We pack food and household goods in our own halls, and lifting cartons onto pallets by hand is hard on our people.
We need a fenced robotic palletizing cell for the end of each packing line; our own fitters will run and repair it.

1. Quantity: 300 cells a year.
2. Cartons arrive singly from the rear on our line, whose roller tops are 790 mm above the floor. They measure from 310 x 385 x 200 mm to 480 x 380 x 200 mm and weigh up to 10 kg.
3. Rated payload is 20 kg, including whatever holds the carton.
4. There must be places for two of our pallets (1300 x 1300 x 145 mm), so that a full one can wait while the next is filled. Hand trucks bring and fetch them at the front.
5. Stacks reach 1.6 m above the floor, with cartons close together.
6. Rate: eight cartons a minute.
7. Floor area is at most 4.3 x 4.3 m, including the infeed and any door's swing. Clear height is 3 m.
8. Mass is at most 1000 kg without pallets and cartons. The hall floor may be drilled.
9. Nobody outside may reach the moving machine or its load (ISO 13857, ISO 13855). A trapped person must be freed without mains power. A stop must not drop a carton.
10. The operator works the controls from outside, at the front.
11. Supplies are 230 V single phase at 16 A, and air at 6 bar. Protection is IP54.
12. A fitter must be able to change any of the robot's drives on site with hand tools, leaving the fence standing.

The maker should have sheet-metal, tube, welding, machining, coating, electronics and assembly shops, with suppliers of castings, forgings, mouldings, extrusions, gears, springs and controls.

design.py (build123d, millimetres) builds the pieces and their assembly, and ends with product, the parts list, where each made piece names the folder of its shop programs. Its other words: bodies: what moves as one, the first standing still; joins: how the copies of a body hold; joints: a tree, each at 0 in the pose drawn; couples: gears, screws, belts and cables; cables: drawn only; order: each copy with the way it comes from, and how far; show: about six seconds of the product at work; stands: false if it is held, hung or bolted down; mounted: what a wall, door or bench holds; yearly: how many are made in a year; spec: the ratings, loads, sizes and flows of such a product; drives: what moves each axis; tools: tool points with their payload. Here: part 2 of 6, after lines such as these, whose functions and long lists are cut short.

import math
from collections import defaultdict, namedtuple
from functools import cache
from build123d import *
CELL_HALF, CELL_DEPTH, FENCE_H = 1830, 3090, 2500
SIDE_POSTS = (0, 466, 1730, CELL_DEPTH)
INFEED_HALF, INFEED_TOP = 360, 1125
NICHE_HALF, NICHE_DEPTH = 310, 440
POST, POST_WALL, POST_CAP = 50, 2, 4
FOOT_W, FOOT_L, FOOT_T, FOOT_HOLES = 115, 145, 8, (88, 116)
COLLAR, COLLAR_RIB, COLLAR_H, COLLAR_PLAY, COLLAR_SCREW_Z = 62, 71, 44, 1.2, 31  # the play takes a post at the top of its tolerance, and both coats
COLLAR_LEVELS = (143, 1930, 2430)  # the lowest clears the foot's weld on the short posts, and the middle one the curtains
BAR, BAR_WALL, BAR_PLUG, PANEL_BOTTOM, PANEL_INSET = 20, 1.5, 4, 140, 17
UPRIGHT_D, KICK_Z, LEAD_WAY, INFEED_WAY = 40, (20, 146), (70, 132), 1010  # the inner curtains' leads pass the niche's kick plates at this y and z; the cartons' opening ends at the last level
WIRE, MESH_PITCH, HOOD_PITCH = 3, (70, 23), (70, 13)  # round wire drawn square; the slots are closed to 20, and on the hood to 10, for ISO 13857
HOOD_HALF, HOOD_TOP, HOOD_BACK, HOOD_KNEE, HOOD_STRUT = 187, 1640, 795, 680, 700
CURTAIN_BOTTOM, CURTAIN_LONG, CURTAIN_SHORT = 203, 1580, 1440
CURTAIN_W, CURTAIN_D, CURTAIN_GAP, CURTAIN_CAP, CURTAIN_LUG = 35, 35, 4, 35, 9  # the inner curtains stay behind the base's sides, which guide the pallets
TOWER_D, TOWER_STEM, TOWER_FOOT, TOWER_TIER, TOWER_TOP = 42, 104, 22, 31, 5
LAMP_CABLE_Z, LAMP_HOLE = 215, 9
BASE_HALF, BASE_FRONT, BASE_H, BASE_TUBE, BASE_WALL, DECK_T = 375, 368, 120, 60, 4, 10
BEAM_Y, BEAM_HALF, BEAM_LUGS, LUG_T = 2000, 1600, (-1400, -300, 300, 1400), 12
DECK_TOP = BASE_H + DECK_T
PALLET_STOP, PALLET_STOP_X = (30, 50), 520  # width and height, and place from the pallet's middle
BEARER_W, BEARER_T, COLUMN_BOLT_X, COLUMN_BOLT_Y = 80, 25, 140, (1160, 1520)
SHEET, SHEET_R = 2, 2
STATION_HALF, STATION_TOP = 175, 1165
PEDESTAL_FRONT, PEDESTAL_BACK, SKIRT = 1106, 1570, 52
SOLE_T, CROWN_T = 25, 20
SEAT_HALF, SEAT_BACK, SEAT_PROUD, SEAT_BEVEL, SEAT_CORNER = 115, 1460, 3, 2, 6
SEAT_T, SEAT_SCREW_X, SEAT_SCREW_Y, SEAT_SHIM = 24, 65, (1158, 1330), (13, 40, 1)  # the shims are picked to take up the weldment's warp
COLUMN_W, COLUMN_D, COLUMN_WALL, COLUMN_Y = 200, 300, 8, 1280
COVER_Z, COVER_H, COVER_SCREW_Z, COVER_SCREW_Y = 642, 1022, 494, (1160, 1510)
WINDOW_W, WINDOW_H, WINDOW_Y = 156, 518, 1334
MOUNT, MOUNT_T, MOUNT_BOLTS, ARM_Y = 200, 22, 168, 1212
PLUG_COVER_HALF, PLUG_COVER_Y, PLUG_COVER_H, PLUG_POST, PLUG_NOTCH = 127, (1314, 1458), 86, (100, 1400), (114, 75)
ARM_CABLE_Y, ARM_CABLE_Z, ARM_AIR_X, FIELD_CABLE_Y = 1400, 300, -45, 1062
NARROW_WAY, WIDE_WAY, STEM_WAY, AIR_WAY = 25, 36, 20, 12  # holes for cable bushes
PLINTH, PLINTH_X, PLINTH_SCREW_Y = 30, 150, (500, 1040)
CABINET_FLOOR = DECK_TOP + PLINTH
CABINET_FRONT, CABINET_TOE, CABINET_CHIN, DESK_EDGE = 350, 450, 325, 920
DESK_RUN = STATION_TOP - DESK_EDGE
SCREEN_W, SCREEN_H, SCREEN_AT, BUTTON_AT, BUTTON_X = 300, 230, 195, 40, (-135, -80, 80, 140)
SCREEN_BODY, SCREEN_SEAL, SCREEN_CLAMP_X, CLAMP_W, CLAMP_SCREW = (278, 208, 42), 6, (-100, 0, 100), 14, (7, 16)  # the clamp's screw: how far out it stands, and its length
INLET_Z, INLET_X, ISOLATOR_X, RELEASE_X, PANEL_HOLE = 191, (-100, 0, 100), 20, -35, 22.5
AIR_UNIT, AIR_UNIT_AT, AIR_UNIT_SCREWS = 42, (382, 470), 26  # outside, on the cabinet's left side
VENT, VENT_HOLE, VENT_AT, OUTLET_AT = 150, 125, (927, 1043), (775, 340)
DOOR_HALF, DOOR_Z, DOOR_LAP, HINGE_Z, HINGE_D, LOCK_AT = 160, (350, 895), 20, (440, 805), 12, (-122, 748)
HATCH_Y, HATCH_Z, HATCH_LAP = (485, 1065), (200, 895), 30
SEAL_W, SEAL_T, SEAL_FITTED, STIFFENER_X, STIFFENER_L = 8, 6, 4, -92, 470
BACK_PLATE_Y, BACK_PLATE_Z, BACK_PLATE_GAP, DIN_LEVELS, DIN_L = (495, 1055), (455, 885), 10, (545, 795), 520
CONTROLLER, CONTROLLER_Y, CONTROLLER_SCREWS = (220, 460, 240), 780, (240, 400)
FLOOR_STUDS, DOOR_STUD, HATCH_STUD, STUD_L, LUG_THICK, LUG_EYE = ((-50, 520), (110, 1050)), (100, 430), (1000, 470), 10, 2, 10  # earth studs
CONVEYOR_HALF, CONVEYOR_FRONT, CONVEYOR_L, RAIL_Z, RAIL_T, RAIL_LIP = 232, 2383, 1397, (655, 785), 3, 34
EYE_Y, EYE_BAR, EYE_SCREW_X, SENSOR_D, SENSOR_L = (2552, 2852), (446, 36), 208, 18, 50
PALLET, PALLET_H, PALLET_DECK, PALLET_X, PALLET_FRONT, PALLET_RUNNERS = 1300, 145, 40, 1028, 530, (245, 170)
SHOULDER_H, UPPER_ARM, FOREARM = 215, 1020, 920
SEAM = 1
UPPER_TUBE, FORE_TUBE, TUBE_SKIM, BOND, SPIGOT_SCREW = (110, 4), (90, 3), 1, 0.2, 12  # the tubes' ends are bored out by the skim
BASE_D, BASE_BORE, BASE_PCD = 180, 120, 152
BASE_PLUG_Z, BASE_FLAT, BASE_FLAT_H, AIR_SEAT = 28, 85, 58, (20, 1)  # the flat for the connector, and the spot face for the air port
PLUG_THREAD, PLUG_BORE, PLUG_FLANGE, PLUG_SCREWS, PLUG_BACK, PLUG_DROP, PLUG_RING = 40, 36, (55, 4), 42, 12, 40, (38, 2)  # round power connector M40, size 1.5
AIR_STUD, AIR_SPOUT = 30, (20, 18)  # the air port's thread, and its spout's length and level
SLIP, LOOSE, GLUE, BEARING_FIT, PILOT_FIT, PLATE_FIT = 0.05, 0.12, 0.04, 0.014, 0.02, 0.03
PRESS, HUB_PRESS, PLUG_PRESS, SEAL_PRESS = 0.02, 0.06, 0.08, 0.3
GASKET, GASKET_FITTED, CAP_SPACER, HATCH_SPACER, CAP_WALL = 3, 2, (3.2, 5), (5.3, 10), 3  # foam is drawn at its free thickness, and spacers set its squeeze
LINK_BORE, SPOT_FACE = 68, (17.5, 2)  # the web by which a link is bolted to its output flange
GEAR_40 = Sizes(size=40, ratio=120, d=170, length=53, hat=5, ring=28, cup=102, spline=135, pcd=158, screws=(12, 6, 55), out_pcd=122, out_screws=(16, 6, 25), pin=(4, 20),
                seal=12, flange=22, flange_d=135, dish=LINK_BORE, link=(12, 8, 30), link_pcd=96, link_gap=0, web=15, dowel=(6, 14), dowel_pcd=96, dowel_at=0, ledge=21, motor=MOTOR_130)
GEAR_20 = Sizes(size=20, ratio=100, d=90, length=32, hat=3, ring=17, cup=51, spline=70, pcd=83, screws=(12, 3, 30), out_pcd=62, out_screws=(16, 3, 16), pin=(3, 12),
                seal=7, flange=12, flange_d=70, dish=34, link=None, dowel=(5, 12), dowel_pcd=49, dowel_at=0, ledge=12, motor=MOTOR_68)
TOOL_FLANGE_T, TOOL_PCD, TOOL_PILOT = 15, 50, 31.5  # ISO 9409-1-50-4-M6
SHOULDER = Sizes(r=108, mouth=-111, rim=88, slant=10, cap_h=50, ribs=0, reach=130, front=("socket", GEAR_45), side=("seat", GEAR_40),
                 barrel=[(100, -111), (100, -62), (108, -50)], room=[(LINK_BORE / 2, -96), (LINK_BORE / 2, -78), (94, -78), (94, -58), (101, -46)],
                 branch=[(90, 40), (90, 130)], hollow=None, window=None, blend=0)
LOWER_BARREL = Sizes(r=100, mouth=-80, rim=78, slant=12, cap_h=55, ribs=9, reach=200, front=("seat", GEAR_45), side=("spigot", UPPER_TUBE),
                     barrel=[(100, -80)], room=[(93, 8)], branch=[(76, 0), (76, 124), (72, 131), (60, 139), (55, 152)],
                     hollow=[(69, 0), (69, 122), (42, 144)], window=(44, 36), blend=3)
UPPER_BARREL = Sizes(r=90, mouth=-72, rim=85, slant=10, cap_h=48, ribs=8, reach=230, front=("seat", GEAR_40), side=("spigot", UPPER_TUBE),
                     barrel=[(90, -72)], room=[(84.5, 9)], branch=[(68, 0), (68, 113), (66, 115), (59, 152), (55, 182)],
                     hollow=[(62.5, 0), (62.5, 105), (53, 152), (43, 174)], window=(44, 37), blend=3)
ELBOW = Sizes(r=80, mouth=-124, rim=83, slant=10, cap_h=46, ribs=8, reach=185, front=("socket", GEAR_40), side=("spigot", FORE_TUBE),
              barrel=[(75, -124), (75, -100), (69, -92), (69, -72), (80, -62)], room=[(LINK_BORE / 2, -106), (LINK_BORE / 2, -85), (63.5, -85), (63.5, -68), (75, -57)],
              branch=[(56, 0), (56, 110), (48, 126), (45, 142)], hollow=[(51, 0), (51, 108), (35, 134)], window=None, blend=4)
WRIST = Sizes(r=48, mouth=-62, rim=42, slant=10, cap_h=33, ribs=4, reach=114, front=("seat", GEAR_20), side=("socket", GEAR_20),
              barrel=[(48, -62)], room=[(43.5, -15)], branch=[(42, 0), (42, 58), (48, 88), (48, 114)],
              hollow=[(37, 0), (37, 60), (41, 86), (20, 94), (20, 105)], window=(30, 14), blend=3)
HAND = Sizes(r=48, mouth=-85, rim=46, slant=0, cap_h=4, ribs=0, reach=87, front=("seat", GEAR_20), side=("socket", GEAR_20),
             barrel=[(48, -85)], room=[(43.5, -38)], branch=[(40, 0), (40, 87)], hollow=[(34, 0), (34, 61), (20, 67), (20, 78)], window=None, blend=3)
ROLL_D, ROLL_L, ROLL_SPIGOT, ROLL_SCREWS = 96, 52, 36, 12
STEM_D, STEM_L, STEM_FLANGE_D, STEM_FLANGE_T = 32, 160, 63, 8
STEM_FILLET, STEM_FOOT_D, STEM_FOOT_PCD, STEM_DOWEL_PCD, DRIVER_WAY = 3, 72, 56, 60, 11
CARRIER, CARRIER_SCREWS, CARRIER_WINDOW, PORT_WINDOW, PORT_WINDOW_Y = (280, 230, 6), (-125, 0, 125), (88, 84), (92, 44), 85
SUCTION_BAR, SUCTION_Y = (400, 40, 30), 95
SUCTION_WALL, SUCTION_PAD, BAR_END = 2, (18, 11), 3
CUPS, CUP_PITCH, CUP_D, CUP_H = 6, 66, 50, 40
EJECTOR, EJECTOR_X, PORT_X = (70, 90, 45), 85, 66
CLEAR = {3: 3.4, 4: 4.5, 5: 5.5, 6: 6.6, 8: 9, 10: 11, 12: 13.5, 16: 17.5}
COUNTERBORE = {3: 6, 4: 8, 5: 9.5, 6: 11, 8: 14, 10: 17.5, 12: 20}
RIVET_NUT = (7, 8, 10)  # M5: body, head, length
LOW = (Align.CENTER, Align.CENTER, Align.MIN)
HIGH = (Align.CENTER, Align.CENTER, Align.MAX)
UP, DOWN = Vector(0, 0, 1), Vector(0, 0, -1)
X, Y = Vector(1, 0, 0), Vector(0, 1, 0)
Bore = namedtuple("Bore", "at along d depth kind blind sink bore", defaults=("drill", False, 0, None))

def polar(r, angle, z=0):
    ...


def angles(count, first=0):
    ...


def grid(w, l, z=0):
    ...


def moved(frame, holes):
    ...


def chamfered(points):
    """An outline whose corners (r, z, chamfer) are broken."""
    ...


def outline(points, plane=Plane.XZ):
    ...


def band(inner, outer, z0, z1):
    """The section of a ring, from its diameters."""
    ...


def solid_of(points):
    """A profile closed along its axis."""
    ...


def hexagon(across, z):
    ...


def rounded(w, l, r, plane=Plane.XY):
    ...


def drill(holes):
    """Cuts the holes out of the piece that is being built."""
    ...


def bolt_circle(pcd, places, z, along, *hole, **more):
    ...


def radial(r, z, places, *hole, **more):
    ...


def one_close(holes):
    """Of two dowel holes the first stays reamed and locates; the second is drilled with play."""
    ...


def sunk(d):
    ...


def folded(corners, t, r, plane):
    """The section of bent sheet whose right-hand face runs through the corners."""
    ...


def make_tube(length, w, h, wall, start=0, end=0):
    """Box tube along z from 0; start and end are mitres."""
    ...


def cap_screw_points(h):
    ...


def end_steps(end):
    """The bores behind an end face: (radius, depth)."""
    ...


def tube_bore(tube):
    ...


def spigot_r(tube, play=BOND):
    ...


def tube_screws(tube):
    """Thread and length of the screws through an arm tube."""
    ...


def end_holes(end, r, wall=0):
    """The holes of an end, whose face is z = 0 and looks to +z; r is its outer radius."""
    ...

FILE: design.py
def cap_profile(h, inset=0):
    """A cap's outside, or with an inset its inside: a drafted wall, a wide bevel and a flat crown."""
    wall, bevel = h.cap_h * 0.72, h.r * 0.2
    r = h.r - wall * math.tan(math.radians(7))
    return [(h.r - inset, 0), (r - inset, wall - inset / 2), (r - bevel - inset / 3, h.cap_h - inset)]


def cap_notch(h, width, z):
    with BuildSketch(Plane.XY.offset(z)) as sketch:
        with PolarLocations(h.r + 4.5, 3):
            SlotCenterToCenter(20, width)
    return sketch.sketch


def cap_room(h):
    with BuildPart() as room:
        revolve(outline(solid_of(cap_profile(h, CAP_WALL))), Axis.Z)
        extrude(cap_notch(h, 7 + 2 * CAP_WALL - 1, 0), h.cap_h, taper=-1, mode=Mode.SUBTRACT)
        fillet([e for e in room.edges() if e.bounding_box().max.Z > 1 and e.geom_type != GeomType.LINE], CAP_WALL / 3)
    return room.part


def cap_outside(h):
    """With three notches for its screws, and grooves in its crown."""
    crown = cap_profile(h)[-1][0]
    with BuildPart() as cap:
        revolve(outline(solid_of(cap_profile(h))), Axis.Z)
        extrude(cap_notch(h, 7, CAP_WALL), h.cap_h, taper=-1, mode=Mode.SUBTRACT)
        if h.ribs:
            pitch = 0.8 * crown / h.ribs
            with BuildSketch(Plane.XY.offset(h.cap_h)):
                for k in range(h.ribs):
                    x = pitch * (k - 0.5)
                    with Locations((x, 0)):
                        SlotOverall(2 * min(0.8 * crown, math.sqrt(crown**2 - x**2) - 0.12 * crown), pitch / 2, rotation=90)
            extrude(amount=-0.9, mode=Mode.SUBTRACT)
        drill([Bore(p, UP, CLEAR[3], CAP_WALL) for p in cap_screw_points(h)])
    return cap.part


@cache
def make_cap(h):
    with BuildPart() as cap:
        add(cap_outside(h))
        add(cap_room(h), mode=Mode.SUBTRACT)
    return cap.part


@cache
def make_gasket(h):
    with BuildPart() as gasket:
        with BuildSketch():
            Circle(h.r)
            Circle(h.r - 11, mode=Mode.SUBTRACT)
            with Locations(*cap_screw_points(h)):
                Circle(CAP_SPACER[1] / 2, mode=Mode.SUBTRACT)
        extrude(amount=GASKET)
    return gasket.part


@cache
def make_wrist_lid():
    with BuildPart() as lid:
        with BuildSketch():
            Circle(HAND.r)
            with Locations(*cap_screw_points(HAND)):
                Circle(CLEAR[3] / 2, mode=Mode.SUBTRACT)
        extrude(amount=HAND.cap_h)
    return lid.part


def roll_housing_section():
    """Its spigot is a close fit and is screwed, not bonded, so that J4 draws out of the forearm with its plugs in."""
    (bore, floor), (way, _) = end_steps(("seat", GEAR_20))
    spigot, end = spigot_r(FORE_TUBE, SLIP), -ROLL_L - ROLL_SPIGOT
    return [(way, end), (spigot, end, 0.5), (spigot, -ROLL_L), (FORE_TUBE[0] / 2, -ROLL_L), (ROLL_D / 2, 12 - ROLL_L), (ROLL_D / 2, 0, 0.5), (bore, 0, 0.5), (bore, -floor), (way, -floor, 0.5)]


def roll_housing_holes():
    r = spigot_r(FORE_TUBE, SLIP)
    wall = r - end_steps(("seat", GEAR_20))[1][0]
    return end_holes(("seat", GEAR_20), 0) + radial(r, SPIGOT_SCREW - ROLL_L - ROLL_SPIGOT, angles(ROLL_SCREWS, 30), tube_screws(FORE_TUBE)[0], wall + 1, "tap")


@cache
def make_roll_housing():
    with BuildPart() as housing:
        revolve(outline(roll_housing_section()), Axis.Z)
        drill(roll_housing_holes())
    return housing.part


# Each arm tube: its stock, its length, and how far the spigots reach into its two ends
UPPER_ARM_TUBE = (UPPER_TUBE, UPPER_ARM - LOWER_BARREL.branch[-1][1] - UPPER_BARREL.branch[-1][1],
                  LOWER_BARREL.reach - LOWER_BARREL.branch[-1][1], UPPER_BARREL.reach - UPPER_BARREL.branch[-1][1])
FOREARM_TUBE = (FORE_TUBE, FOREARM - ELBOW.branch[-1][1] - WRIST.reach - SEAM - ROLL_L, ELBOW.reach - ELBOW.branch[-1][1], ROLL_SPIGOT)


def arm_tube_holes(tube, length, first, second):
    d = tube_screws(tube)[0]
    rows = ((first - SPIGOT_SCREW, 6), (length - second + SPIGOT_SCREW, ROLL_SCREWS if tube is FORE_TUBE else 6))
    return [hole for z, count in rows for hole in radial(tube[0] / 2, z, angles(count, 30), CLEAR[d], tube[1] + 1, sink=sunk(d))]


@cache
def make_arm_tube(tube, length, first, second):
    outer, raw, bored = tube[0] / 2, tube[0] / 2 - tube[1], tube_bore(tube) / 2
    with BuildPart() as arm:
        revolve(outline([(bored, 0, 0.5), (outer, 0), (outer, length), (bored, length, 0.5), (bored, length - second - 1), (raw, length - second - 1), (raw, first + 1), (bored, first + 1)]), Axis.Z)
        drill(arm_tube_holes(tube, length, first, second))
    return arm.part


ARM_BASE_H = SHOULDER_H - SHOULDER.reach - SEAM


def arm_base_section():
    socket, floor = GEAR_40.spline / 2, ARM_BASE_H - GEAR_40.flange
    return [(BASE_BORE / 2, 0, 0.5), (BASE_D / 2, 0, 0.5), (BASE_D / 2, ARM_BASE_H, 0.5), (socket, ARM_BASE_H, 0.5), (socket, floor),
            (LINK_BORE / 2, floor, 0.5), (LINK_BORE / 2, floor - GEAR_40.web, 0.5), (BASE_BORE / 2, floor - GEAR_40.web)]


PLUG_FACE = Plane((0, BASE_FLAT, BASE_PLUG_Z), x_dir=-X, z_dir=Y).location
AIR_FACE = Plane((AIR_SEAT[1] - BASE_D / 2, 0, BASE_PLUG_Z), x_dir=Y, z_dir=-X).location
PLUG_REACH = ARM_CABLE_Y - ARM_Y - BASE_FLAT


def plug_bore(d=PLUG_BORE):
    return moved(PLUG_FACE, [Bore(Vector(), DOWN, d, (BASE_D - BASE_BORE) / 2)])


def arm_base_holes():
    return [*bolt_circle(BASE_PCD, angles(8, 22.5), 0, UP, 10, 24, "tap", True), *one_close(bolt_circle(BASE_PCD, angles(2), 0, UP, 8, 13, "ream", True)),
            *moved(Pos(0, 0, ARM_BASE_H), end_holes(("socket", GEAR_40), BASE_D / 2)), *moved(PLUG_FACE, [Bore(p, DOWN, 4, 10, "tap", True) for p in grid(PLUG_SCREWS, PLUG_SCREWS)]),
            *radial(BASE_D / 2, BASE_PLUG_Z, [180], 12, (BASE_D - BASE_BORE) / 2 + 1, "tap", bore=AIR_SEAT)]


@cache
def make_arm_base():
    with BuildPart() as base:
        revolve(outline(arm_base_section()), Axis.Z)
        with Locations((0, BASE_FLAT, 0)):
            Box(BASE_D, BASE_D, BASE_FLAT_H, align=(Align.CENTER, Align.MIN, Align.MIN), mode=Mode.SUBTRACT)
        drill(arm_base_holes() + plug_bore())
    return base.part


@cache
def make_base_socket():
    """Its contacts and key are left off."""
    (side, t), r, (ring, cord) = PLUG_FLANGE, PLUG_THREAD / 2, PLUG_RING
    with BuildPart() as socket:
        extrude(rounded(side, side, 6), t)
        revolve(outline(solid_of([(PLUG_BORE / 2 - 0.1, -PLUG_BACK), (PLUG_BORE / 2 - 0.1, 0), (r, 0), (r, 26, 0.8), (r - 3, 26), (r - 3, 8)])), Axis.Z)
        revolve(outline(band(ring, ring + 2.7 * cord, 0, 0.75 * cord)), Axis.Z, mode=Mode.SUBTRACT)
        drill([Bore(p, UP, CLEAR[4], t) for p in grid(PLUG_SCREWS, PLUG_SCREWS)])
    return socket.part


@cache
def make_o_ring(inner, cord):
    with BuildPart() as ring:
        Torus((inner + cord) / 2, cord / 2)
    return ring.part


@cache
def make_base_plug():
    """Its angled hood ends in a gland that grips the cable. Contacts and key are left off."""
    r, bend = PLUG_THREAD / 2 - 3.1, PLUG_DROP / 2
    with BuildPart() as plug:
        revolve(outline(solid_of([(r, 8, 0.8), (r, 26), (r + 2.6, 26), (r + 2.6, 29), (r, 29), (r, PLUG_REACH - bend)])), Axis.Z)
        with BuildSketch(Plane.XY.offset(PLUG_REACH - bend)):
            Circle(r)
        revolve(axis=Axis((0, -bend, PLUG_REACH - bend), X), revolution_arc=90)
        with Locations(Plane((0, -bend, PLUG_REACH), z_dir=-Y)):
            Cylinder(r - 4, PLUG_DROP - bend, align=LOW)
    return plug.part


@cache
def make_base_plug_nut():
    r = PLUG_THREAD / 2
    with BuildPart() as nut:
        revolve(outline([(r, 12), (r + 4, 12, 1), (r + 4, 32, 1), (r - 3, 32), (r - 3, 29), (r, 29)]), Axis.Z)
    return nut.part


@cache
def make_air_port():
    """A bulkhead stud with a swivelling elbow; the tube pushes in at both ends."""
    length, level = AIR_SPOUT
    with BuildPart() as port:
        extrude(hexagon(17, 0), 6)
        revolve(outline(solid_of([(6, -AIR_STUD), (6, 0), (7, 0), (7, level + 8, 1)])), Axis.Z)
        with Locations(Plane((0, 0, level), z_dir=X)):
            Cylinder(6, length, align=LOW)
            Cylinder(2, length, align=LOW, mode=Mode.SUBTRACT)
        drill([Bore(DOWN * AIR_STUD, UP, 5, AIR_STUD + level + 3)])
    return port.part


# ================================================================ gripper
STEM_H = STEM_L + 2 * STEM_FLANGE_T


def stem_section(waist=True):
    """From the tool flange's face down: pilot, flange, waist and foot."""
    way, pilot, flange, foot, t = STEM_WAY / 2, (TOOL_PILOT - LOOSE) / 2, STEM_FLANGE_D / 2, STEM_FOOT_D / 2, STEM_FLANGE_T
    middle = [(foot, t - STEM_H, 0.5), (STEM_D / 2, t - STEM_H), (STEM_D / 2, -t), (flange, -t, 0.5)] if waist else [(foot, -t - 2), (flange, -t - 2)]
    return [(way, -STEM_H), (foot, -STEM_H, 0.5), *middle, (flange, 0, 0.5), (pilot, 0), (pilot, 4, 0.5), (way, 4)]


def stem_flange_holes():
    return bolt_circle(TOOL_PCD, angles(4, 45), 0, DOWN, CLEAR[6], STEM_FLANGE_T) + bolt_circle(TOOL_PCD, [90], 0, DOWN, 6 - PRESS, STEM_FLANGE_T, "ream")


def stem_joint_holes(t, screw, dowel):
    """Foot and carrier have four screws, two dowels, and four ways by which a straight driver reaches the tool flange's screws."""
    return [*bolt_circle(STEM_FOOT_PCD, angles(4), 0, UP, screw[0], t, screw[1]), *bolt_circle(STEM_DOWEL_PCD, angles(2, 22.5), 0, UP, dowel, t, "ream"),
            *bolt_circle(TOOL_PCD, angles(4, 45), 0, UP, DRIVER_WAY, t)]


def stem_foot_holes():
    return moved(Pos(0, 0, -STEM_H), stem_joint_holes(STEM_FLANGE_T, (6, "tap"), 6 - PRESS))


@cache
def make_stem():
    """Turned from one piece, since it bends to and fro with every carton."""
    with BuildPart() as stem:
        revolve(outline(stem_section()), Axis.Z)
        fillet([e for e in stem.edges().filter_by(GeomType.CIRCLE) if abs(e.radius - STEM_D / 2) < 0.01], STEM_FILLET)
        drill(stem_flange_holes() + stem_foot_holes())
    return stem.part


@cache
def make_tool_plug():
    """Plug and socket, which part when the gripper is taken off, are drawn as one sleeve, with the leads running through."""
    r = (STEM_WAY + PLUG_PRESS) / 2
    with BuildPart() as plug:
        revolve(outline([(8.5, -32), (r, -32, 0.5), (r, 0), (r + 2, 0), (r + 2, 1.5), (8.5, 1.5)]), Axis.Z)
    return plug.part


def ejector_screws():
    return [Vector(0, side * (EJECTOR[1] / 2 + 7), 0) for side in (-1, 1)]


def carrier_holes():
    t = CARRIER[2]
    return [*one_close(stem_joint_holes(t, (CLEAR[6], "drill"), 6)), *[Bore(p + Vector(x, 0, t), DOWN, 5, t, "tap") for x in (-EJECTOR_X, EJECTOR_X) for p in ejector_screws()],
            *[Bore(Vector(x, y, t), DOWN, CLEAR[4], t) for x in CARRIER_SCREWS for y in (-SUCTION_Y, SUCTION_Y)]]


@cache
def make_carrier():
    w, l, t = CARRIER
    with BuildPart() as plate:
        with BuildSketch():
            RectangleRounded(w, l, 12)
            Circle(STEM_WAY / 2 + 4, mode=Mode.SUBTRACT)
            with GridLocations(2 * EJECTOR_X, 0, 2, 1):
                RectangleRounded(*CARRIER_WINDOW, 10, mode=Mode.SUBTRACT)
            with GridLocations(2 * PORT_X, 2 * PORT_WINDOW_Y, 2, 2):
                RectangleRounded(*PORT_WINDOW, 10, mode=Mode.SUBTRACT)
        extrude(amount=t)
        drill(carrier_holes())
    return plate.part


def cup_places():
    return [(k - (CUPS - 1) / 2) * CUP_PITCH for k in range(CUPS)]


def suction_bar_outline():
    _, w, h = SUCTION_BAR
    return chamfered([(i * w / 2, j * h / 2, 1) for i, j in ((1, 1), (-1, 1), (-1, -1), (1, -1))])


def suction_bar_bore():
    """One chamber, pinched in the middle by the pads that take the threads."""
    _, w, h = SUCTION_BAR
    x, y, pad, gap = w / 2 - SUCTION_WALL, h / 2 - SUCTION_WALL, SUCTION_PAD[0] / 2, h / 2 - SUCTION_PAD[1]
    half = [(x, y), (pad, y), (pad, gap), (-pad, gap), (-pad, y), (-x, y)]
    return half + [(-a, -b) for a, b in half]


def suction_bar_holes():
    """The screws' holes are blind, so that no air passes them."""
    (length, _, h), pad = SUCTION_BAR, SUCTION_PAD[1]
    return [*[Bore(Vector(0, -h / 2, length / 2 + x), Y, 10, pad, "tap") for x in cup_places()],
            *[Bore(Vector(0, h / 2, length / 2 + x), -Y, 4, 7.5, "tap", True) for x in CARRIER_SCREWS], Bore(Vector(0, h / 2, length / 2 + PORT_X), -Y, 12, pad, "tap")]


@cache
def make_suction_bar():
    with BuildPart() as bar:
        extrude(outline(suction_bar_outline(), Plane.XY), SUCTION_BAR[0], dir=UP)
        extrude(outline(suction_bar_bore(), Plane.XY), SUCTION_BAR[0], dir=UP, mode=Mode.SUBTRACT)
        drill(suction_bar_holes())
    return bar.part


@cache
def make_bar_end():
    with BuildPart() as end:
        extrude(rounded(*SUCTION_BAR[1:], 1.5), BAR_END)
    return end.part


@cache
def make_cup():
    r = CUP_D / 2
    folds = [(12, -10), (r - 2, -16), (14, -22), (r - 2, -28), (15, -33), (r, -CUP_H)]
    with BuildPart() as cup:
        revolve(outline([(2.5, 10), (5, 10), (5, 0), (10, 0), (10, -8), *folds, *[(x - 3, z) for x, z in folds[::-1]], (2.5, -10), (2.5, -8), (3.5, -7), (3.5, 3), (2.5, 4)]), Axis.Z)
    return cup.part


@cache
def make_fitting():
    with BuildPart() as fitting:
        extrude(hexagon(17, 0), 6)
        revolve(outline(solid_of([(6, -10), (6, 0), (7.5, 0), (7.5, 16), (6, 16), (6, 19)])), Axis.Z)
        Cylinder(4, 50, mode=Mode.SUBTRACT)
    return fitting.part


@cache
def make_ejector(silencer):
    w, l, h = EJECTOR
    with BuildPart() as ejector:
        extrude(rounded(w, l, 6), h)
        chamfer(ejector.faces().sort_by(Axis.Z)[-1].edges(), 4)
        Box(24, l + 28, 4, align=LOW)
        with Locations((0, 0, h)):
            if silencer:
                Cylinder(14, 12, align=LOW)
            else:
                Box(30, 30, 8, align=LOW)
        drill([Bore(p, UP, CLEAR[5], 4) for p in ejector_screws()])
    return ejector.part


# ================================================================ fence
STILE_AT = COLLAR_RIB / 2 + BAR / 2
STILE_L = FENCE_H - PANEL_BOTTOM
POST_L = FENCE_H - POST_CAP - FOOT_T
HOOD_Y = NICHE_DEPTH - PANEL_INSET
# Panels: span between post centres, and the level of the bottom rail
PANELS = {"front": (SIDE_POSTS[1], PANEL_BOTTOM), "middle": (SIDE_POSTS[2] - SIDE_POSTS[1], PANEL_BOTTOM), "back": (SIDE_POSTS[3] - SIDE_POSTS[2], PANEL_BOTTOM),
          "rear": (CELL_HALF - INFEED_HALF, PANEL_BOTTOM), "infeed": (2 * INFEED_HALF, INFEED_TOP), "niche": (NICHE_DEPTH, PANEL_BOTTOM), "desk": (2 * NICHE_HALF, HOOD_TOP)}


def make_bar(length, start=0, end=0):
    return make_tube(length, BAR, BAR, BAR_WALL, start, end)


def rail_length(panel):
    return PANELS[panel][0] - 2 * STILE_AT - BAR


def upright_length(panel):
    return FENCE_H - PANELS[panel][1] - 2 * BAR


def make_upright(panel):
    return make_tube(upright_length(panel), BAR, UPRIGHT_D, BAR_WALL)


@cache
def make_upright_cap():
    """Closes the part of an upright's top that stands out behind the rail."""
    with BuildPart() as cap:
        Box(BAR, UPRIGHT_D - BAR, SHEET, align=LOW)
    return cap.part


KICK_START = COLLAR_RIB / 2 + 1


def kick_span(panel):
    """Where a kick plate starts and ends, from the middle of the panel's front post; the niche's ends at the base."""
    return KICK_START, (BASE_FRONT - 4 if panel == "niche" else PANELS[panel][0] - KICK_START)


@cache
def make_kick_plate(panel):
    """Closes the gap below a panel."""
    start, end = kick_span(panel)
    with BuildPart() as plate:
        Box(end - start, SHEET, KICK_Z[1] - KICK_Z[0], align=LOW)
        if panel == "niche":
            drill([Bore(Vector(LEAD_WAY[0] - (start + end) / 2, -SHEET / 2, LEAD_WAY[1] - KICK_Z[0]), Y, LAMP_HOLE, SHEET)])
    return plate.part


@cache
def make_infeed_plate():
    """Closes the panel beside the conveyor and above the cartons; it is open at the bottom, to pass over the standing conveyor."""
    with BuildPart() as plate:
        with BuildSketch(Plane.XZ):
            with Locations((0, KICK_Z[0])):
                Rectangle(2 * (INFEED_HALF - KICK_START), INFEED_TOP + 6 - KICK_Z[0], align=(Align.CENTER, Align.MIN))
            with Locations((0, INFEED_WAY)):
                Rectangle(2 * (CONVEYOR_HALF + 18), INFEED_WAY, align=(Align.CENTER, Align.MAX), mode=Mode.SUBTRACT)
        extrude(amount=SHEET)
    return plate.part


CURTAIN_NUT_Z = (CURTAIN_BOTTOM - CURTAIN_LUG, CURTAIN_BOTTOM + CURTAIN_SHORT + CURTAIN_LUG, CURTAIN_BOTTOM + CURTAIN_LONG + CURTAIN_LUG)


def gate_post_holes():
    """Both lengths of light curtain screw to rivet nuts in the +x face; the lamp's cable leaves by the other."""
    return [*[Bore(Vector(POST / 2, 0, z - FOOT_T), -X, RIVET_NUT[0], POST_WALL, sink=RIVET_NUT[1]) for z in CURTAIN_NUT_Z],
            Bore(Vector(-POST / 2, 0, LAMP_CABLE_Z - FOOT_T), X, LAMP_HOLE, POST_WALL)]


@cache
def make_rivet_nut():
    """The fold behind the wall is left off."""
    body, head, length = RIVET_NUT
    with BuildPart() as nut:
        revolve(outline([(2.5, 0), (head / 2, 0), (body / 2, (body - head) / 2), (body / 2, -length, 0.3), (2.5, -length)]), Axis.Z)
    return nut.part


@cache
def make_gate_post():
    with BuildPart() as post:
        add(make_tube(POST_L, POST, POST, POST_WALL))
        drill(gate_post_holes())
    return post.part


@cache
def make_post_foot():
    with BuildPart() as foot:
        with BuildSketch():
            RectangleRounded(FOOT_W, FOOT_L, 4)
            Circle(10, mode=Mode.SUBTRACT)
            with GridLocations(*FOOT_HOLES, 2, 2):
                Circle(CLEAR[8] / 2, mode=Mode.SUBTRACT)
        extrude(amount=FOOT_T)
    return foot.part


def collar_outline():
    half, rib = COLLAR / 2, COLLAR_RIB / 2
    side = [(half, 2 - half), (half, -PANEL_INSET - 7), (rib, -PANEL_INSET - 5), (rib, 5 - PANEL_INSET), (half, 7 - PANEL_INSET)]
    side += [(x, -y) for x, y in side[::-1]]
    return [tuple(Vector(x, y).rotate(Axis.Z, a))[:2] for a in angles(4) for x, y in side]


def collar_bore():
    half = (POST + COLLAR_PLAY) / 2
    return chamfered([(half, half, 1), (-half, half, 1), (-half, -half, 1), (half, -half, 1)])


def collar_holes():
    wall = (COLLAR_RIB - POST - COLLAR_PLAY) / 2
    return [hole for a in angles(4) for y in (-PANEL_INSET, PANEL_INSET) for hole in moved(Rot(0, 0, a), [Bore(Vector(COLLAR_RIB / 2, y, COLLAR_SCREW_Z), -X, 5, wall, "tap")])]


@cache
def make_collar():
    with BuildPart() as collar:
        extrude(outline(collar_outline(), Plane.XY), COLLAR_H, dir=UP)
        extrude(outline(collar_bore(), Plane.XY), COLLAR_H, dir=UP, mode=Mode.SUBTRACT)
        drill(collar_holes())
    return collar.part

def stile_holes():
    """A screw's head passes one wall and bears on the other."""
    return [Bore(Vector(side * BAR / 2, 0, z + COLLAR_SCREW_Z - PANEL_BOTTOM), -side * X, d, BAR_WALL) for z in COLLAR_LEVELS for side, d in ((1, 10.5), (-1, CLEAR[5]))]


@cache
def make_stile():
    with BuildPart() as stile:
        add(make_bar(STILE_L))
        drill(stile_holes())
    return stile.part


def wire_grid(w, h, pitch):
    """Welded mesh from the origin, w by h between its edge wires."""
    nx, ny = max(round(w / pitch[0]), 1), math.ceil(h / pitch[1])
    px, py, e = w / nx, h / ny, WIRE / 2

    def frame(x0, y0, x1, y1):
        return Wire.make_polygon([(x0, y0), (x1, y0), (x1, y1), (x0, y1)])

    return Face(frame(-e, -e, w + e, h + e), [frame(i * px + e, j * py + e, (i + 1) * px - e, (j + 1) * py - e) for i in range(nx) for j in range(ny)])


@cache
def make_mesh(w, h, pitch=MESH_PITCH):
    return Solid.extrude(wire_grid(w, h, pitch), UP * WIRE)


def panel_mesh(panel):
    return rail_length(panel) + BAR, upright_length(panel) + BAR


# The hood's side frame along its bars' middles (y, z): roof, back, sill and brace
HOOD_START = HOOD_Y + BAR / 2
HOOD_LINE = [(HOOD_START, HOOD_TOP - 15), (HOOD_BACK, HOOD_TOP - 15 - HOOD_BACK + HOOD_START), (HOOD_BACK, STATION_TOP), (HOOD_KNEE, STATION_TOP),
             (HOOD_START, STATION_TOP - HOOD_KNEE + HOOD_START)]
HOOD_MITRES = [(-45, 22.5), (-22.5, 45), (-45, -22.5), (22.5, 45)]
HOOD_STRUT_L = HOOD_LINE[1][1] + HOOD_BACK - HOOD_STRUT - BAR / math.sqrt(2) - STATION_TOP - BAR / 2
HOOD_WIDTH = 2 * HOOD_HALF - BAR
HOOD_EAVES = 6  # the roof's mesh begins so far before its bars' middles, and closes up to the rail above
HOOD_ROOF_L = math.dist(*HOOD_LINE[:2]) + HOOD_EAVES - 5
HOOD_BACK_H = HOOD_LINE[1][1] - STATION_TOP - 20
INFILL = NICHE_HALF - STILE_AT - HOOD_HALF - BAR
INFILL_MESH, HOOD_ROOF_MESH, HOOD_BACK_MESH = (INFILL + BAR - 6, HOOD_TOP - PANEL_BOTTOM - BAR), (2 * HOOD_HALF, HOOD_ROOF_L), (2 * HOOD_HALF, HOOD_BACK_H)


def hood_bar(k):
    """Length and mitres."""
    return math.dist(*HOOD_LINE[k:k + 2]), *HOOD_MITRES[k]


@cache
def make_hood_mesh():
    """Its edge wire runs along the middles of the four bars and of the post."""
    y0, z0 = HOOD_LINE[-1]
    half, top = BAR / 2, HOOD_LINE[0][1] - z0
    corners = [(-half, top), *[(y - y0, z - z0) for y, z in HOOD_LINE], (-half, 0)]
    with BuildPart() as mesh:
        with BuildSketch():
            add(Pos(-half, 0) * wire_grid(HOOD_BACK - HOOD_Y, top, HOOD_PITCH))
            add(outline(corners, Plane.XY), mode=Mode.INTERSECT)
            with BuildLine():
                Polyline(*corners, close=True)
            trace(line_width=WIRE + 1)
        extrude(amount=WIRE, dir=UP)
    return mesh.part


@cache
def make_curtain_body(length):
    with BuildPart() as body:
        extrude(rounded(CURTAIN_D, CURTAIN_W, 6), length - 2 * CURTAIN_CAP)
        with Locations((CURTAIN_D / 2, 0, 0)):
            Box(4, CURTAIN_W - 12, length, align=LOW, mode=Mode.SUBTRACT)
    return body.part


@cache
def make_curtain_window(length):
    with BuildPart() as window:
        with Locations((CURTAIN_D / 2 - 1, 0, 0)):
            Box(2, CURTAIN_W - 12, length - 2 * CURTAIN_CAP, align=LOW)
    return window.part


@cache
def make_curtain_cap():
    back = -CURTAIN_D / 2 - CURTAIN_GAP
    with BuildPart() as cap:
        extrude(rounded(CURTAIN_D, CURTAIN_W, 6), CURTAIN_CAP)
        chamfer(cap.faces().sort_by(Axis.Z)[-1].edges(), 3)
        with Locations((back, 0, 8)):
            Box(CURTAIN_GAP + 1, 22, CURTAIN_CAP - 12, align=(Align.MIN, Align.CENTER, Align.MIN))
            Box(4, 22, CURTAIN_CAP + CURTAIN_LUG - 2, align=(Align.MIN, Align.CENTER, Align.MIN))
        drill([Bore(Vector(back, 0, CURTAIN_CAP + CURTAIN_LUG), X, CLEAR[5], 4)])
    return cap.part


@cache
def make_tower_stem():
    with BuildPart() as stem:
        revolve(outline([(4, -10), (6, -10), (6, 0), (15, 0), (15, 5), (8, 10), (8, TOWER_STEM), (TOWER_D / 2 - 4, TOWER_STEM), (TOWER_D / 2, TOWER_STEM + 8),
                         (TOWER_D / 2, TOWER_STEM + TOWER_FOOT), (4, TOWER_STEM + TOWER_FOOT)]), Axis.Z)
    return stem.part


@cache
def make_tower_lens(height):
    with BuildPart() as lens:
        revolve(outline([(0, 0), (TOWER_D / 2, 0, 1), (TOWER_D / 2, height, 1), (0, height)]), Axis.Z)
    return lens.part


# ================================================================ base and pedestal
BASE_SIDE_X = BASE_HALF - BASE_TUBE / 2
BASE_SIDE_L = BEAM_Y - BASE_FRONT - BASE_TUBE / 2
BEARER_L = 2 * (BASE_HALF - BASE_TUBE)
SOLE_TOP, SEAT_Z, SEAT_FRONT = DECK_TOP + SOLE_T, STATION_TOP + SEAT_PROUD, PEDESTAL_FRONT + 1
CROWN_TOP = SEAT_Z - SEAT_T - SEAT_SHIM[2]
CROWN_Z = CROWN_TOP - CROWN_T
PALLET_STOP_L = BEAM_Y - PALLET_FRONT - PALLET
COVER_INSIDE = STATION_HALF - SHEET
SENSOR_Z, FIELD_Z = 35, 60


def beam_holes():
    return [*[Bore(Vector(-BASE_H / 2, SENSOR_Z - BASE_H / 2, BEAM_HALF + x), X, SENSOR_D, BASE_WALL, "tap") for x in (-PALLET_X, PALLET_X)],
            *[Bore(Vector(side * BASE_H / 2, FIELD_Z - BASE_H / 2, BEAM_HALF), -side * X, NARROW_WAY, BASE_WALL) for side in (-1, 1)]]


@cache
def make_stop_beam():
    with BuildPart() as beam:
        add(make_tube(2 * BEAM_HALF, BASE_H, BASE_H, BASE_WALL))
        drill(beam_holes())
    return beam.part


@cache
def make_anchor_lug():
    with BuildPart() as lug:
        with BuildSketch():
            Rectangle(80, 70, align=(Align.CENTER, Align.MIN))
            fillet(vertices().group_by(Axis.Y)[-1], 12)
            with Locations((0, 42)):
                Circle(7, mode=Mode.SUBTRACT)
        extrude(amount=LUG_T)
    return lug.part


@cache
def make_pallet_stop():
    with BuildPart() as stop:
        Box(*PALLET_STOP, PALLET_STOP_L, align=LOW)
    return stop.part


def bearer_holes():
    return [Bore(Vector(0, BEARER_T / 2, BEARER_L / 2 + x), -Y, 16, BEARER_T, "tap") for x in (-COLUMN_BOLT_X, COLUMN_BOLT_X)]


@cache
def make_bearer():
    with BuildPart() as bearer:
        Box(BEARER_W, BEARER_T, BEARER_L, align=LOW)
        drill(bearer_holes())
    return bearer.part


def column_bolts(z):
    return [Vector(x, y, z) for x in (-COLUMN_BOLT_X, COLUMN_BOLT_X) for y in COLUMN_BOLT_Y]


def niche_foot_screws(z):
    return [p + Vector(x, NICHE_DEPTH, 0) for x in (-NICHE_HALF, NICHE_HALF) for p in grid(*FOOT_HOLES, z)]


def deck_holes():
    return [Bore(p, DOWN, 8, DECK_T, "tap") for p in niche_foot_screws(DECK_T)]


@cache
def make_deck():
    with BuildPart() as deck:
        with BuildSketch():
            with Locations((0, BASE_FRONT)):
                RectangleRounded(2 * BASE_HALF, BEAM_Y + BASE_H - BASE_FRONT, 3, align=(Align.CENTER, Align.MIN))
            with Locations(*column_bolts(0)):
                Circle(CLEAR[16] / 2, mode=Mode.SUBTRACT)
            with Locations((0, FIELD_CABLE_Y)):
                Circle(WIDE_WAY / 2, mode=Mode.SUBTRACT)
        extrude(amount=DECK_T)
        drill(deck_holes())
    return deck.part


PLINTH_L = PEDESTAL_FRONT - CABINET_TOE - 10


def plinth_holes():
    return [Bore(Vector(0, -PLINTH / 2, y - CABINET_TOE), Y, 6, 12, "tap", True) for y in PLINTH_SCREW_Y]


@cache
def make_plinth():
    with BuildPart() as plinth:
        Box(PLINTH, PLINTH, PLINTH_L, align=LOW)
        drill(plinth_holes())
    return plinth.part


def pedestal_outline():
    with BuildSketch() as sketch:
        with Locations((0, PEDESTAL_FRONT)):
            RectangleRounded(2 * COVER_INSIDE, PEDESTAL_BACK - SHEET - PEDESTAL_FRONT, 6, align=(Align.CENTER, Align.MIN))
    return sketch.sketch


def cover_screws(z, out, sides=(-1, 1)):
    """Where the screws of the covers enter, out beyond the plates' edges, and their ways."""
    return [*[(Vector(side * (COVER_INSIDE + out), y, z), -side * X) for side in sides for y in COVER_SCREW_Y],
            *[(Vector(side * 30, PEDESTAL_BACK - SHEET + out, z), -Y) for side in sides]]


def sole_holes():
    return [*[Bore(p, way, 5, 11, "tap", True) for p, way in cover_screws(COVER_Z - COVER_SCREW_Z - DECK_TOP, 0)], *[Bore(p, DOWN, CLEAR[16], SOLE_T) for p in column_bolts(SOLE_T)]]


@cache
def make_sole_plate():
    with BuildPart() as plate:
        extrude(pedestal_outline(), SOLE_T)
        drill(sole_holes())
    return plate.part


def mount_bolts(z):
    return [p + Y * ARM_Y for p in grid(MOUNT_BOLTS, MOUNT_BOLTS, z)]


def mount_dowels(z):
    return [polar(BASE_PCD / 2, a, z) + Y * ARM_Y for a in angles(2)]


def plug_posts(z):
    return [Vector(side * PLUG_POST[0], PLUG_POST[1], z) for side in (-1, 1)]


def seat_screws(z):
    return [Vector(x, y, z) for x in (-SEAT_SCREW_X, SEAT_SCREW_X) for y in SEAT_SCREW_Y]


def crown_holes():
    return [*[Bore(p, way, 5, 11, "tap", True) for p, way in cover_screws(COVER_Z + COVER_SCREW_Z - CROWN_Z, 0)], *[Bore(p, DOWN, 12, CROWN_T, "tap") for p in seat_screws(CROWN_T)]]


@cache
def make_crown_plate():
    with BuildPart() as plate:
        with BuildSketch():
            add(pedestal_outline())
            SlotCenterPoint((ARM_AIR_X / 2, ARM_CABLE_Y), (0, ARM_CABLE_Y), WIDE_WAY + 4, mode=Mode.SUBTRACT)
        extrude(amount=CROWN_T)
        drill(crown_holes())
    return plate.part


def seat_holes():
    return [*[Bore(p, DOWN, CLEAR[12], SEAT_T, bore=(COUNTERBORE[12], 13)) for p in seat_screws(SEAT_T)], *[Bore(p, DOWN, 12, SEAT_T, "tap") for p in mount_bolts(SEAT_T)],
            *one_close([Bore(p, DOWN, 8, 11, "ream", True) for p in mount_dowels(SEAT_T)]), *[Bore(p, DOWN, 8, 14, "tap", True) for p in plug_posts(SEAT_T)],
            Bore(Vector(ARM_AIR_X, ARM_CABLE_Y, SEAT_T), DOWN, AIR_WAY, SEAT_T)]


def seat_blank(t):
    with BuildPart() as blank:
        with BuildSketch():
            with Locations((0, SEAT_FRONT)):
                RectangleRounded(2 * SEAT_HALF, SEAT_BACK - SEAT_FRONT, SEAT_CORNER, align=(Align.CENTER, Align.MIN))
            with Locations((0, ARM_CABLE_Y)):
                Circle(WIDE_WAY / 2, mode=Mode.SUBTRACT)
        extrude(amount=t)
    return blank.part


@cache
def make_seat_plate():
    """The arm's seat is finished by itself, and bolted to the welded column on four shims."""
    with BuildPart() as plate:
        add(seat_blank(SEAT_T))
        chamfer(plate.faces().sort_by(Axis.Z)[-1].outer_wire().edges(), SEAT_BEVEL)
        drill(seat_holes())
    return plate.part


def column_holes():
    return [Bore(Vector(0, -COLUMN_D / 2, ARM_CABLE_Z - SOLE_TOP), Y, NARROW_WAY, COLUMN_WALL)]


@cache
def make_column():
    with BuildPart() as column:
        add(make_tube(CROWN_Z - SOLE_TOP, COLUMN_W, COLUMN_D, COLUMN_WALL))
        drill(column_holes())
    return column.part


@cache
def make_pedestal_cover():
    """One half, alike at top and bottom; the other is the same piece upside down."""
    with BuildPart() as cover:
        extrude(folded([(STATION_HALF, PEDESTAL_FRONT + 1), (STATION_HALF, PEDESTAL_BACK), (0.5, PEDESTAL_BACK)], SHEET, SHEET_R, Plane.XY), COVER_H / 2, both=True)
        with BuildSketch(Plane.YZ.offset(STATION_HALF)):
            with Locations((WINDOW_Y, 0)):
                SlotOverall(WINDOW_H, WINDOW_W, rotation=90)
        extrude(amount=-SHEET, mode=Mode.SUBTRACT)
        drill([Bore(p, way, CLEAR[5], SHEET) for z in (-COVER_SCREW_Z, COVER_SCREW_Z) for p, way in cover_screws(z, SHEET, [1])])
    return cover.part


def tray(half, front, back, height, closed=False):
    """Folds a sheet, its top at z = 0, down on both sides and at the back, and at the front too if it is closed."""
    corner = SHEET + SHEET_R + 1
    start = front + corner * closed
    extrude(folded([(half, -height), (half, 0), (-half, 0), (-half, -height)], SHEET, SHEET_R, Plane.XZ.offset(-start)), back - corner - start, dir=Y)
    extrude(folded([(back, -height), (back, 0), (back - 2 * corner, 0)], SHEET, SHEET_R, Plane.YZ), half - corner, both=True)
    if closed:
        extrude(folded([(front + 2 * corner, 0), (front, 0), (front, -height)], SHEET, SHEET_R, Plane.YZ), half - corner, both=True)


@cache
def make_pedestal_lid():
    """It is cut out round the arm's seat, and comes off with the arm in place."""
    with BuildPart() as lid:
        tray(STATION_HALF + SHEET, SEAT_FRONT, PEDESTAL_BACK + SHEET, SKIRT)
        with BuildSketch():
            with Locations((0, SEAT_BACK + SEAM)):
                RectangleRounded(2 * (SEAT_HALF + SEAM), 2 * MOUNT, SEAT_CORNER + SEAM, align=(Align.CENTER, Align.MAX))
        extrude(amount=-SHEET, mode=Mode.SUBTRACT)
        drill([Bore(p, way, CLEAR[5], SHEET) for p, way in cover_screws(COVER_Z + COVER_SCREW_Z - STATION_TOP, 2 * SHEET)])
    return lid.part


@cache
def make_plug_cover():
    with BuildPart() as cover:
        tray(PLUG_COVER_HALF, *PLUG_COVER_Y, PLUG_COVER_H, closed=True)
        with BuildSketch(Plane.XZ.offset(-PLUG_COVER_Y[0])):
            with Locations((0, -PLUG_COVER_H)):
                RectangleRounded(PLUG_NOTCH[0], 2 * PLUG_NOTCH[1], 10)
        extrude(amount=-SHEET, mode=Mode.SUBTRACT)
        drill([Bore(p, DOWN, CLEAR[8], SHEET) for p in plug_posts(0)])
    return cover.part


def mounting_plate_holes():
    return [*bolt_circle(BASE_PCD, angles(8, 22.5), 0, UP, CLEAR[10], MOUNT_T, bore=(COUNTERBORE[10], 11)), *bolt_circle(BASE_PCD, angles(2), 0, UP, 8 - PRESS, MOUNT_T, "ream"),
            *[Bore(p, UP, CLEAR[12], MOUNT_T) for p in grid(MOUNT_BOLTS, MOUNT_BOLTS)]]


@cache
def make_mounting_plate():
    with BuildPart() as plate:
        Box(MOUNT, MOUNT, MOUNT_T, align=LOW)
        drill(mounting_plate_holes())
    return plate.part


# ================================================================ cabinet
CABINET_KNEE = CABINET_CHIN - CABINET_TOE + CABINET_FRONT
CABINET_LINE = [(PEDESTAL_FRONT, STATION_TOP), (CABINET_FRONT + DESK_RUN, STATION_TOP), (CABINET_FRONT, DESK_EDGE), (CABINET_FRONT, CABINET_CHIN), (CABINET_TOE, CABINET_KNEE),
                (CABINET_TOE, CABINET_FLOOR)]
DESK = Plane((0, CABINET_FRONT, DESK_EDGE), x_dir=X, z_dir=(0, -1, 1))
BACK_PLATE_X = COVER_INSIDE - BACK_PLATE_GAP - SHEET
BACK_PLATE_MID, BACK_PLATE_H = sum(BACK_PLATE_Y) / 2, BACK_PLATE_Z[1] - BACK_PLATE_Z[0]
HINGE_AT = Vector(DOOR_HALF + HINGE_D / 2, CABINET_FRONT - HINGE_D / 2, 0)
# On the upper rail and the lower: width, height and depth
DEVICES = {"Breaker": (36, 85, 70), "Contactor": (50, 110, 110), "Supply 24 V": (60, 125, 115), "Safety controller": (45, 110, 115), "IO module": (70, 100, 75),
           "Network switch": (30, 105, 80), "Conveyor drive": (45, 100, 90), "Terminal strip": (200, 55, 48), "Circuit protector": (70, 90, 70), "Release battery": (130, 110, 110)}


HATCH_MID, HATCH_SIZE = (sum(HATCH_Y) / 2, sum(HATCH_Z) / 2), (HATCH_Y[1] - HATCH_Y[0], HATCH_Z[1] - HATCH_Z[0])
DOOR_OPENING = (2 * (DOOR_HALF - DOOR_LAP), DOOR_Z[1] - DOOR_Z[0] - 2 * DOOR_LAP)


def hatch_screws(x):
    """At the corners and in the middle of each side, outside the seal."""
    w, h = [size / 2 + HATCH_LAP - 10 for size in HATCH_SIZE]
    return [Vector(x, HATCH_MID[0] + i * w, HATCH_MID[1] + j * h) for i in (-1, 0, 1) for j in (-1, 0, 1) if i or j]


def air_unit_screws(x):
    return [Vector(x, AIR_UNIT_AT[0] + side * AIR_UNIT_SCREWS / 2, AIR_UNIT_AT[1] + side * AIR_UNIT_SCREWS / 2) for side in (-1, 1)]


def cabinet_side_holes(side):
    return [Bore(p, X, RIVET_NUT[0], SHEET, sink=RIVET_NUT[1]) for p in hatch_screws(0) + air_unit_screws(0)] if side < 0 else []


@cache
def make_foam_seal(w, h):
    """A self-adhesive strip laid round an opening of that size."""
    with BuildPart() as seal:
        extrude(rounded(w + 4 + 2 * SEAL_W, h + 4 + 2 * SEAL_W, 10 + SEAL_W), SEAL_T)
        extrude(rounded(w + 4, h + 4, 10), SEAL_T, mode=Mode.SUBTRACT)
    return seal.part


@cache
def make_cabinet_side(side):
    with BuildPart() as panel:
        with BuildSketch(Plane.YZ):
            with BuildLine():
                Polyline(*CABINET_LINE, (PEDESTAL_FRONT, CABINET_FLOOR), close=True)
            make_face()
            for corner in CABINET_LINE[1:-1]:
                fillet(vertices().sort_by_distance(corner)[0], SHEET + SHEET_R)
            if side > 0:
                with Locations(VENT_AT):
                    Rectangle(VENT_HOLE, VENT_HOLE, mode=Mode.SUBTRACT)
            else:
                with Locations(HATCH_MID):
                    RectangleRounded(*HATCH_SIZE, 8, mode=Mode.SUBTRACT)
        extrude(amount=SHEET, dir=X)
        if side < 0:
            drill(cabinet_side_holes(side))
    return panel.part


@cache
def make_cabinet_front():
    with BuildPart() as front:
        extrude(folded(CABINET_LINE, SHEET, SHEET_R, Plane.YZ), COVER_INSIDE, both=True)
        with BuildSketch(DESK):
            with Locations((0, SCREEN_AT)):
                Rectangle(SCREEN_BODY[0] + 2, SCREEN_BODY[1] + 2)
            with Locations(*[(x, BUTTON_AT) for x in (*BUTTON_X, ISOLATOR_X, RELEASE_X)]):
                Circle(PANEL_HOLE / 2)
        extrude(amount=-SHEET, mode=Mode.SUBTRACT)
        with BuildSketch(Plane.XZ.offset(-CABINET_FRONT)):
            with Locations((0, sum(DOOR_Z) / 2)):
                RectangleRounded(*DOOR_OPENING, 8)
        extrude(amount=-SHEET, mode=Mode.SUBTRACT)
        drill([Bore(Vector(x, CABINET_TOE, INLET_Z), Y, PANEL_HOLE, SHEET) for x in INLET_X])
    return front.part


def controller_screws(z):
    return [p + Y * CONTROLLER_Y for p in grid(*CONTROLLER_SCREWS, z)]


def plinth_screws(z):
    return [Vector(x, y, z) for x in (-PLINTH_X, PLINTH_X) for y in PLINTH_SCREW_Y]


def cabinet_floor_holes():
    return [Bore(p, DOWN, RIVET_NUT[0], SHEET, sink=RIVET_NUT[1]) for p in controller_screws(CABINET_FLOOR + SHEET)]


def floor_stud_holes():
    return [Bore(Vector(*at, CABINET_FLOOR + SHEET), DOWN, 5, SHEET) for at in FLOOR_STUDS]


@cache
def make_cabinet_floor():
    top = CABINET_FLOOR + SHEET
    with BuildPart() as floor:
        extrude(folded([(CABINET_TOE + SHEET, CABINET_FLOOR), (PEDESTAL_FRONT, CABINET_FLOOR), (PEDESTAL_FRONT, STATION_TOP - SHEET)], SHEET, SHEET_R, Plane.YZ), COVER_INSIDE, both=True)
        drill([*cabinet_floor_holes(), *floor_stud_holes(), *[Bore(p, DOWN, CLEAR[6], SHEET) for p in plinth_screws(top)], Bore(Vector(0, FIELD_CABLE_Y, top), DOWN, 40, SHEET),
               Bore(Vector(0, PEDESTAL_FRONT, ARM_CABLE_Z), -Y, 40, SHEET)])
    return floor.part


@cache
def make_earth_lug():
    with BuildPart() as lug:
        with BuildSketch():
            SlotCenterPoint((0, -LUG_EYE / 2), (0, 0), 10)
            Circle(2.65, mode=Mode.SUBTRACT)
        extrude(amount=LUG_THICK)
        with Locations((0, -LUG_EYE, LUG_THICK)):
            Cylinder(3, 9, align=LOW)
    return lug.part


@cache
def make_stud():
    """Its flush head and clinch ring are left off."""
    with BuildPart() as stud:
        revolve(outline([(0, 0), (2.5, 0), (2.5, STUD_L, 0.6), (0, STUD_L)]), Axis.Z)
    return stud.part


@cache
def make_grommet():
    """The membrane that closes round the leads is left off."""
    with BuildPart() as grommet:
        revolve(outline([(15, -3), (19, -3), (21.5, 0), (20, 0), (20, SHEET), (23, SHEET), (23, SHEET + 2), (15, SHEET + 2)]), Axis.Z)
    return grommet.part


@cache
def make_hatch():
    with BuildPart() as hatch:
        with BuildSketch(Plane.YZ):
            with Locations(HATCH_MID):
                RectangleRounded(*[size + 2 * HATCH_LAP for size in HATCH_SIZE], 6)
            with Locations(HATCH_STUD):
                Circle(2.5, mode=Mode.SUBTRACT)
            with Locations(OUTLET_AT):
                Rectangle(VENT_HOLE, VENT_HOLE, mode=Mode.SUBTRACT)
        extrude(amount=SHEET)
        drill([Bore(p, X, CLEAR[5], SHEET) for p in hatch_screws(0)])
    return hatch.part


@cache
def make_door():
    with BuildPart() as door:
        with BuildSketch(Plane.XZ):
            with Locations((0, sum(DOOR_Z) / 2)):
                RectangleRounded(2 * DOOR_HALF, DOOR_Z[1] - DOOR_Z[0], 6)
            with Locations(LOCK_AT):
                Circle(PANEL_HOLE / 2, mode=Mode.SUBTRACT)
            with Locations(DOOR_STUD):
                Circle(2.5, mode=Mode.SUBTRACT)
        extrude(amount=SHEET)
    return door.part


@cache
def make_hinge_half(pin):
    """A weld-on hinge: the lower half has the pin and a foot toward the cabinet, the upper a foot toward the door."""
    r = HINGE_D / 2
    with BuildPart() as half:
        revolve(outline(solid_of([(r - 3, -30), (r - 0.5, -26), (r - 0.5, 0), (3, 0), (3, 18)] if pin else [(r - 0.5, 0), (r - 0.5, 26), (r - 3, 30)])), Axis.Z)
        with Locations((0, r / 2, -13) if pin else (-r / 2, r - SEAL_FITTED - SHEET / 2, 13)):
            Box(*((5, r) if pin else (r, SHEET + 1)), 24)
        if not pin:
            Cylinder(3.15, 20, align=LOW, mode=Mode.SUBTRACT)
    return half.part


BARREL = [(0, -14), (11, -14), (11, 0)]  # M22 x 1.5 through a panel


@cache
def make_lock_plate():
    with BuildPart() as plate:
        revolve(outline([*BARREL, (0, 0)]), Axis.Z)
        extrude(rounded(28, 80, 8), 5)
        Cylinder(5.05, 40, mode=Mode.SUBTRACT)
    return plate.part


@cache
def make_lock_handle():
    with BuildPart() as handle:
        revolve(outline(solid_of([(8, -16), (8, -14), (5, -14), (5, 5), (10, 5), (10, 9)])), Axis.Z)
        extrude(rounded(12, 64, 5, Plane.XY.offset(9)), 9)
        with Locations((0, 0, -16)):
            Box(7, 7, 2.8, align=HIGH)
        drill([Bore(DOWN * 18.8, UP, 5, 12)])
    return handle.part


@cache
def make_lock_cam():
    """The tongue's edges are bent back as ramps, which draw the door onto its seal."""
    behind = -2 * SHEET - SEAL_FITTED
    ramps = [(-15, behind - 2.8), (-7, behind), (7, behind), (15, behind - 2.8)]
    with BuildPart() as cam:
        extrude(outline([(8, -16), (-13, -16), (-13, behind), (-16, behind), (-16, -19), (8, -19)]), 7, both=True)
        extrude(outline([*ramps, *[(y, z - 3) for y, z in ramps[::-1]]], Plane.YZ.offset(-13)), 23, dir=-X)
        Box(7.1, 7.1, 40, mode=Mode.SUBTRACT)
    return cam.part


@cache
def make_panel_device(kind):
    """The head of a button, switch or inlet, on its barrel."""
    head = {"stop": [(15, 0), (15, 12), (9, 12), (9, 20), (20, 20), (20, 28), (14, 33)], "button": [(15, 0), (15, 9), (12, 9), (12, 11)], "knob": [(15, 0), (15, 9)],
            "key": [(15, 0), (15, 9), (10, 9), (10, 16)], "gland": [(15, 0), (15, 5), (12, 5), (12, 20)], "air": [(15, 0), (15, 5), (8, 5), (8, 20)],
            "inlet": [(15, 0), (15, 5), (13, 5), (13, 20), (11, 20), (11, 8)]}[kind]
    with BuildPart() as device:
        revolve(outline([*BARREL, *head, (0, head[-1][1])]), Axis.Z)
        if kind == "knob":
            extrude(rounded(8, 28, 3, Plane.XY.offset(9)), 14)
        if kind == "key":  # the key is kept out of it
            with Locations((0, 0, 16)):
                Box(2.5, 9, 14, align=HIGH, mode=Mode.SUBTRACT)
        if kind in ("gland", "air"):  # the gland's insert for three leads is left off
            Cylinder(7 if kind == "gland" else 4, 60, mode=Mode.SUBTRACT)
        if kind == "inlet":
            with Locations((0, 0, 8)), PolarLocations(5.5, 3):
                Cylinder(1.5, 10, align=LOW)
    return device.part


@cache
def make_ring_nut():
    with BuildPart() as nut:
        extrude(hexagon(26, 0), -6)
        Cylinder(11, 20, mode=Mode.SUBTRACT)
    return nut.part


CONTACT_BLOCK, RELEASE_BLOCK, SWITCH_BLOCK = (28, 36, 42), (30, 40, 60), (44, 54, 60)


@cache
def make_contact_block(w, h, depth):
    with BuildPart() as block:
        Cylinder(14, 14, align=HIGH)
        extrude(rounded(w, h, 3, Plane.XY.offset(-14)), 14 - depth)
        Cylinder(11, 13, align=HIGH, mode=Mode.SUBTRACT)
    return block.part


def screen_seal_ring():
    w, h = SCREEN_W - 4, SCREEN_H - 4
    with BuildSketch() as sketch:
        RectangleRounded(w, h, SCREEN_SEAL + 1)
        RectangleRounded(w - 2 * SCREEN_SEAL, h - 2 * SCREEN_SEAL, 1, mode=Mode.SUBTRACT)
    return sketch.sketch


def clamp_places(side):
    """Along the screen's upper (1) or lower edge, each with its y pointing outward."""
    return [Pos(x, side * SCREEN_BODY[1] / 2, 0) * Rot(0, 0, 90 - 90 * side) for x in SCREEN_CLAMP_X]


@cache
def make_screen():
    """Its bezel bears on the desk, with the seal in a groove behind it; the clamps hook into slots of its case."""
    with BuildPart() as slot:
        extrude(outline([(1, -2.8), (-5.2, -2.8), (-5.2, -12.2), (-2, -12.2), (-2, -9), (1, -9)], Plane.YZ), CLAMP_W / 2 + 0.2, both=True)
    with BuildPart() as screen:
        extrude(rounded(SCREEN_W, SCREEN_H, 8), 5)
        with Locations((0, 0, 5)):
            Box(SCREEN_W - 40, SCREEN_H - 40, 2, mode=Mode.SUBTRACT)
        extrude(screen_seal_ring(), GASKET_FITTED, mode=Mode.SUBTRACT)
        Box(*SCREEN_BODY, align=HIGH)
        add([at * slot.part for side in (-1, 1) for at in clamp_places(side)], mode=Mode.SUBTRACT)
    return screen.part


@cache
def make_screen_seal():
    with BuildPart() as seal:
        extrude(screen_seal_ring(), GASKET)
    return seal.part


def clamp_holes():
    return [Bore(Vector(0, CLAMP_SCREW[0], -16), UP, 4, 10)]


@cache
def make_screen_clamp():
    """Its hook pulls the screen in and its heel rests on the case, while its screw pushes on the desk from behind."""
    with BuildPart() as clamp:
        extrude(outline([(-5, -6), (-5, -12), (-2, -12), (-2, -9), (0, -9), (0, -24), (2.5, -24), (2.5, -16), (12, -16), (12, -6)], Plane.YZ), CLAMP_W / 2, both=True)
        drill(clamp_holes())
    return clamp.part


@cache
def make_screen_glass():
    with BuildPart() as glass:
        with Locations((0, 0, 4)):
            Box(SCREEN_W - 42.5, SCREEN_H - 42.5, 1, align=LOW)
    return glass.part
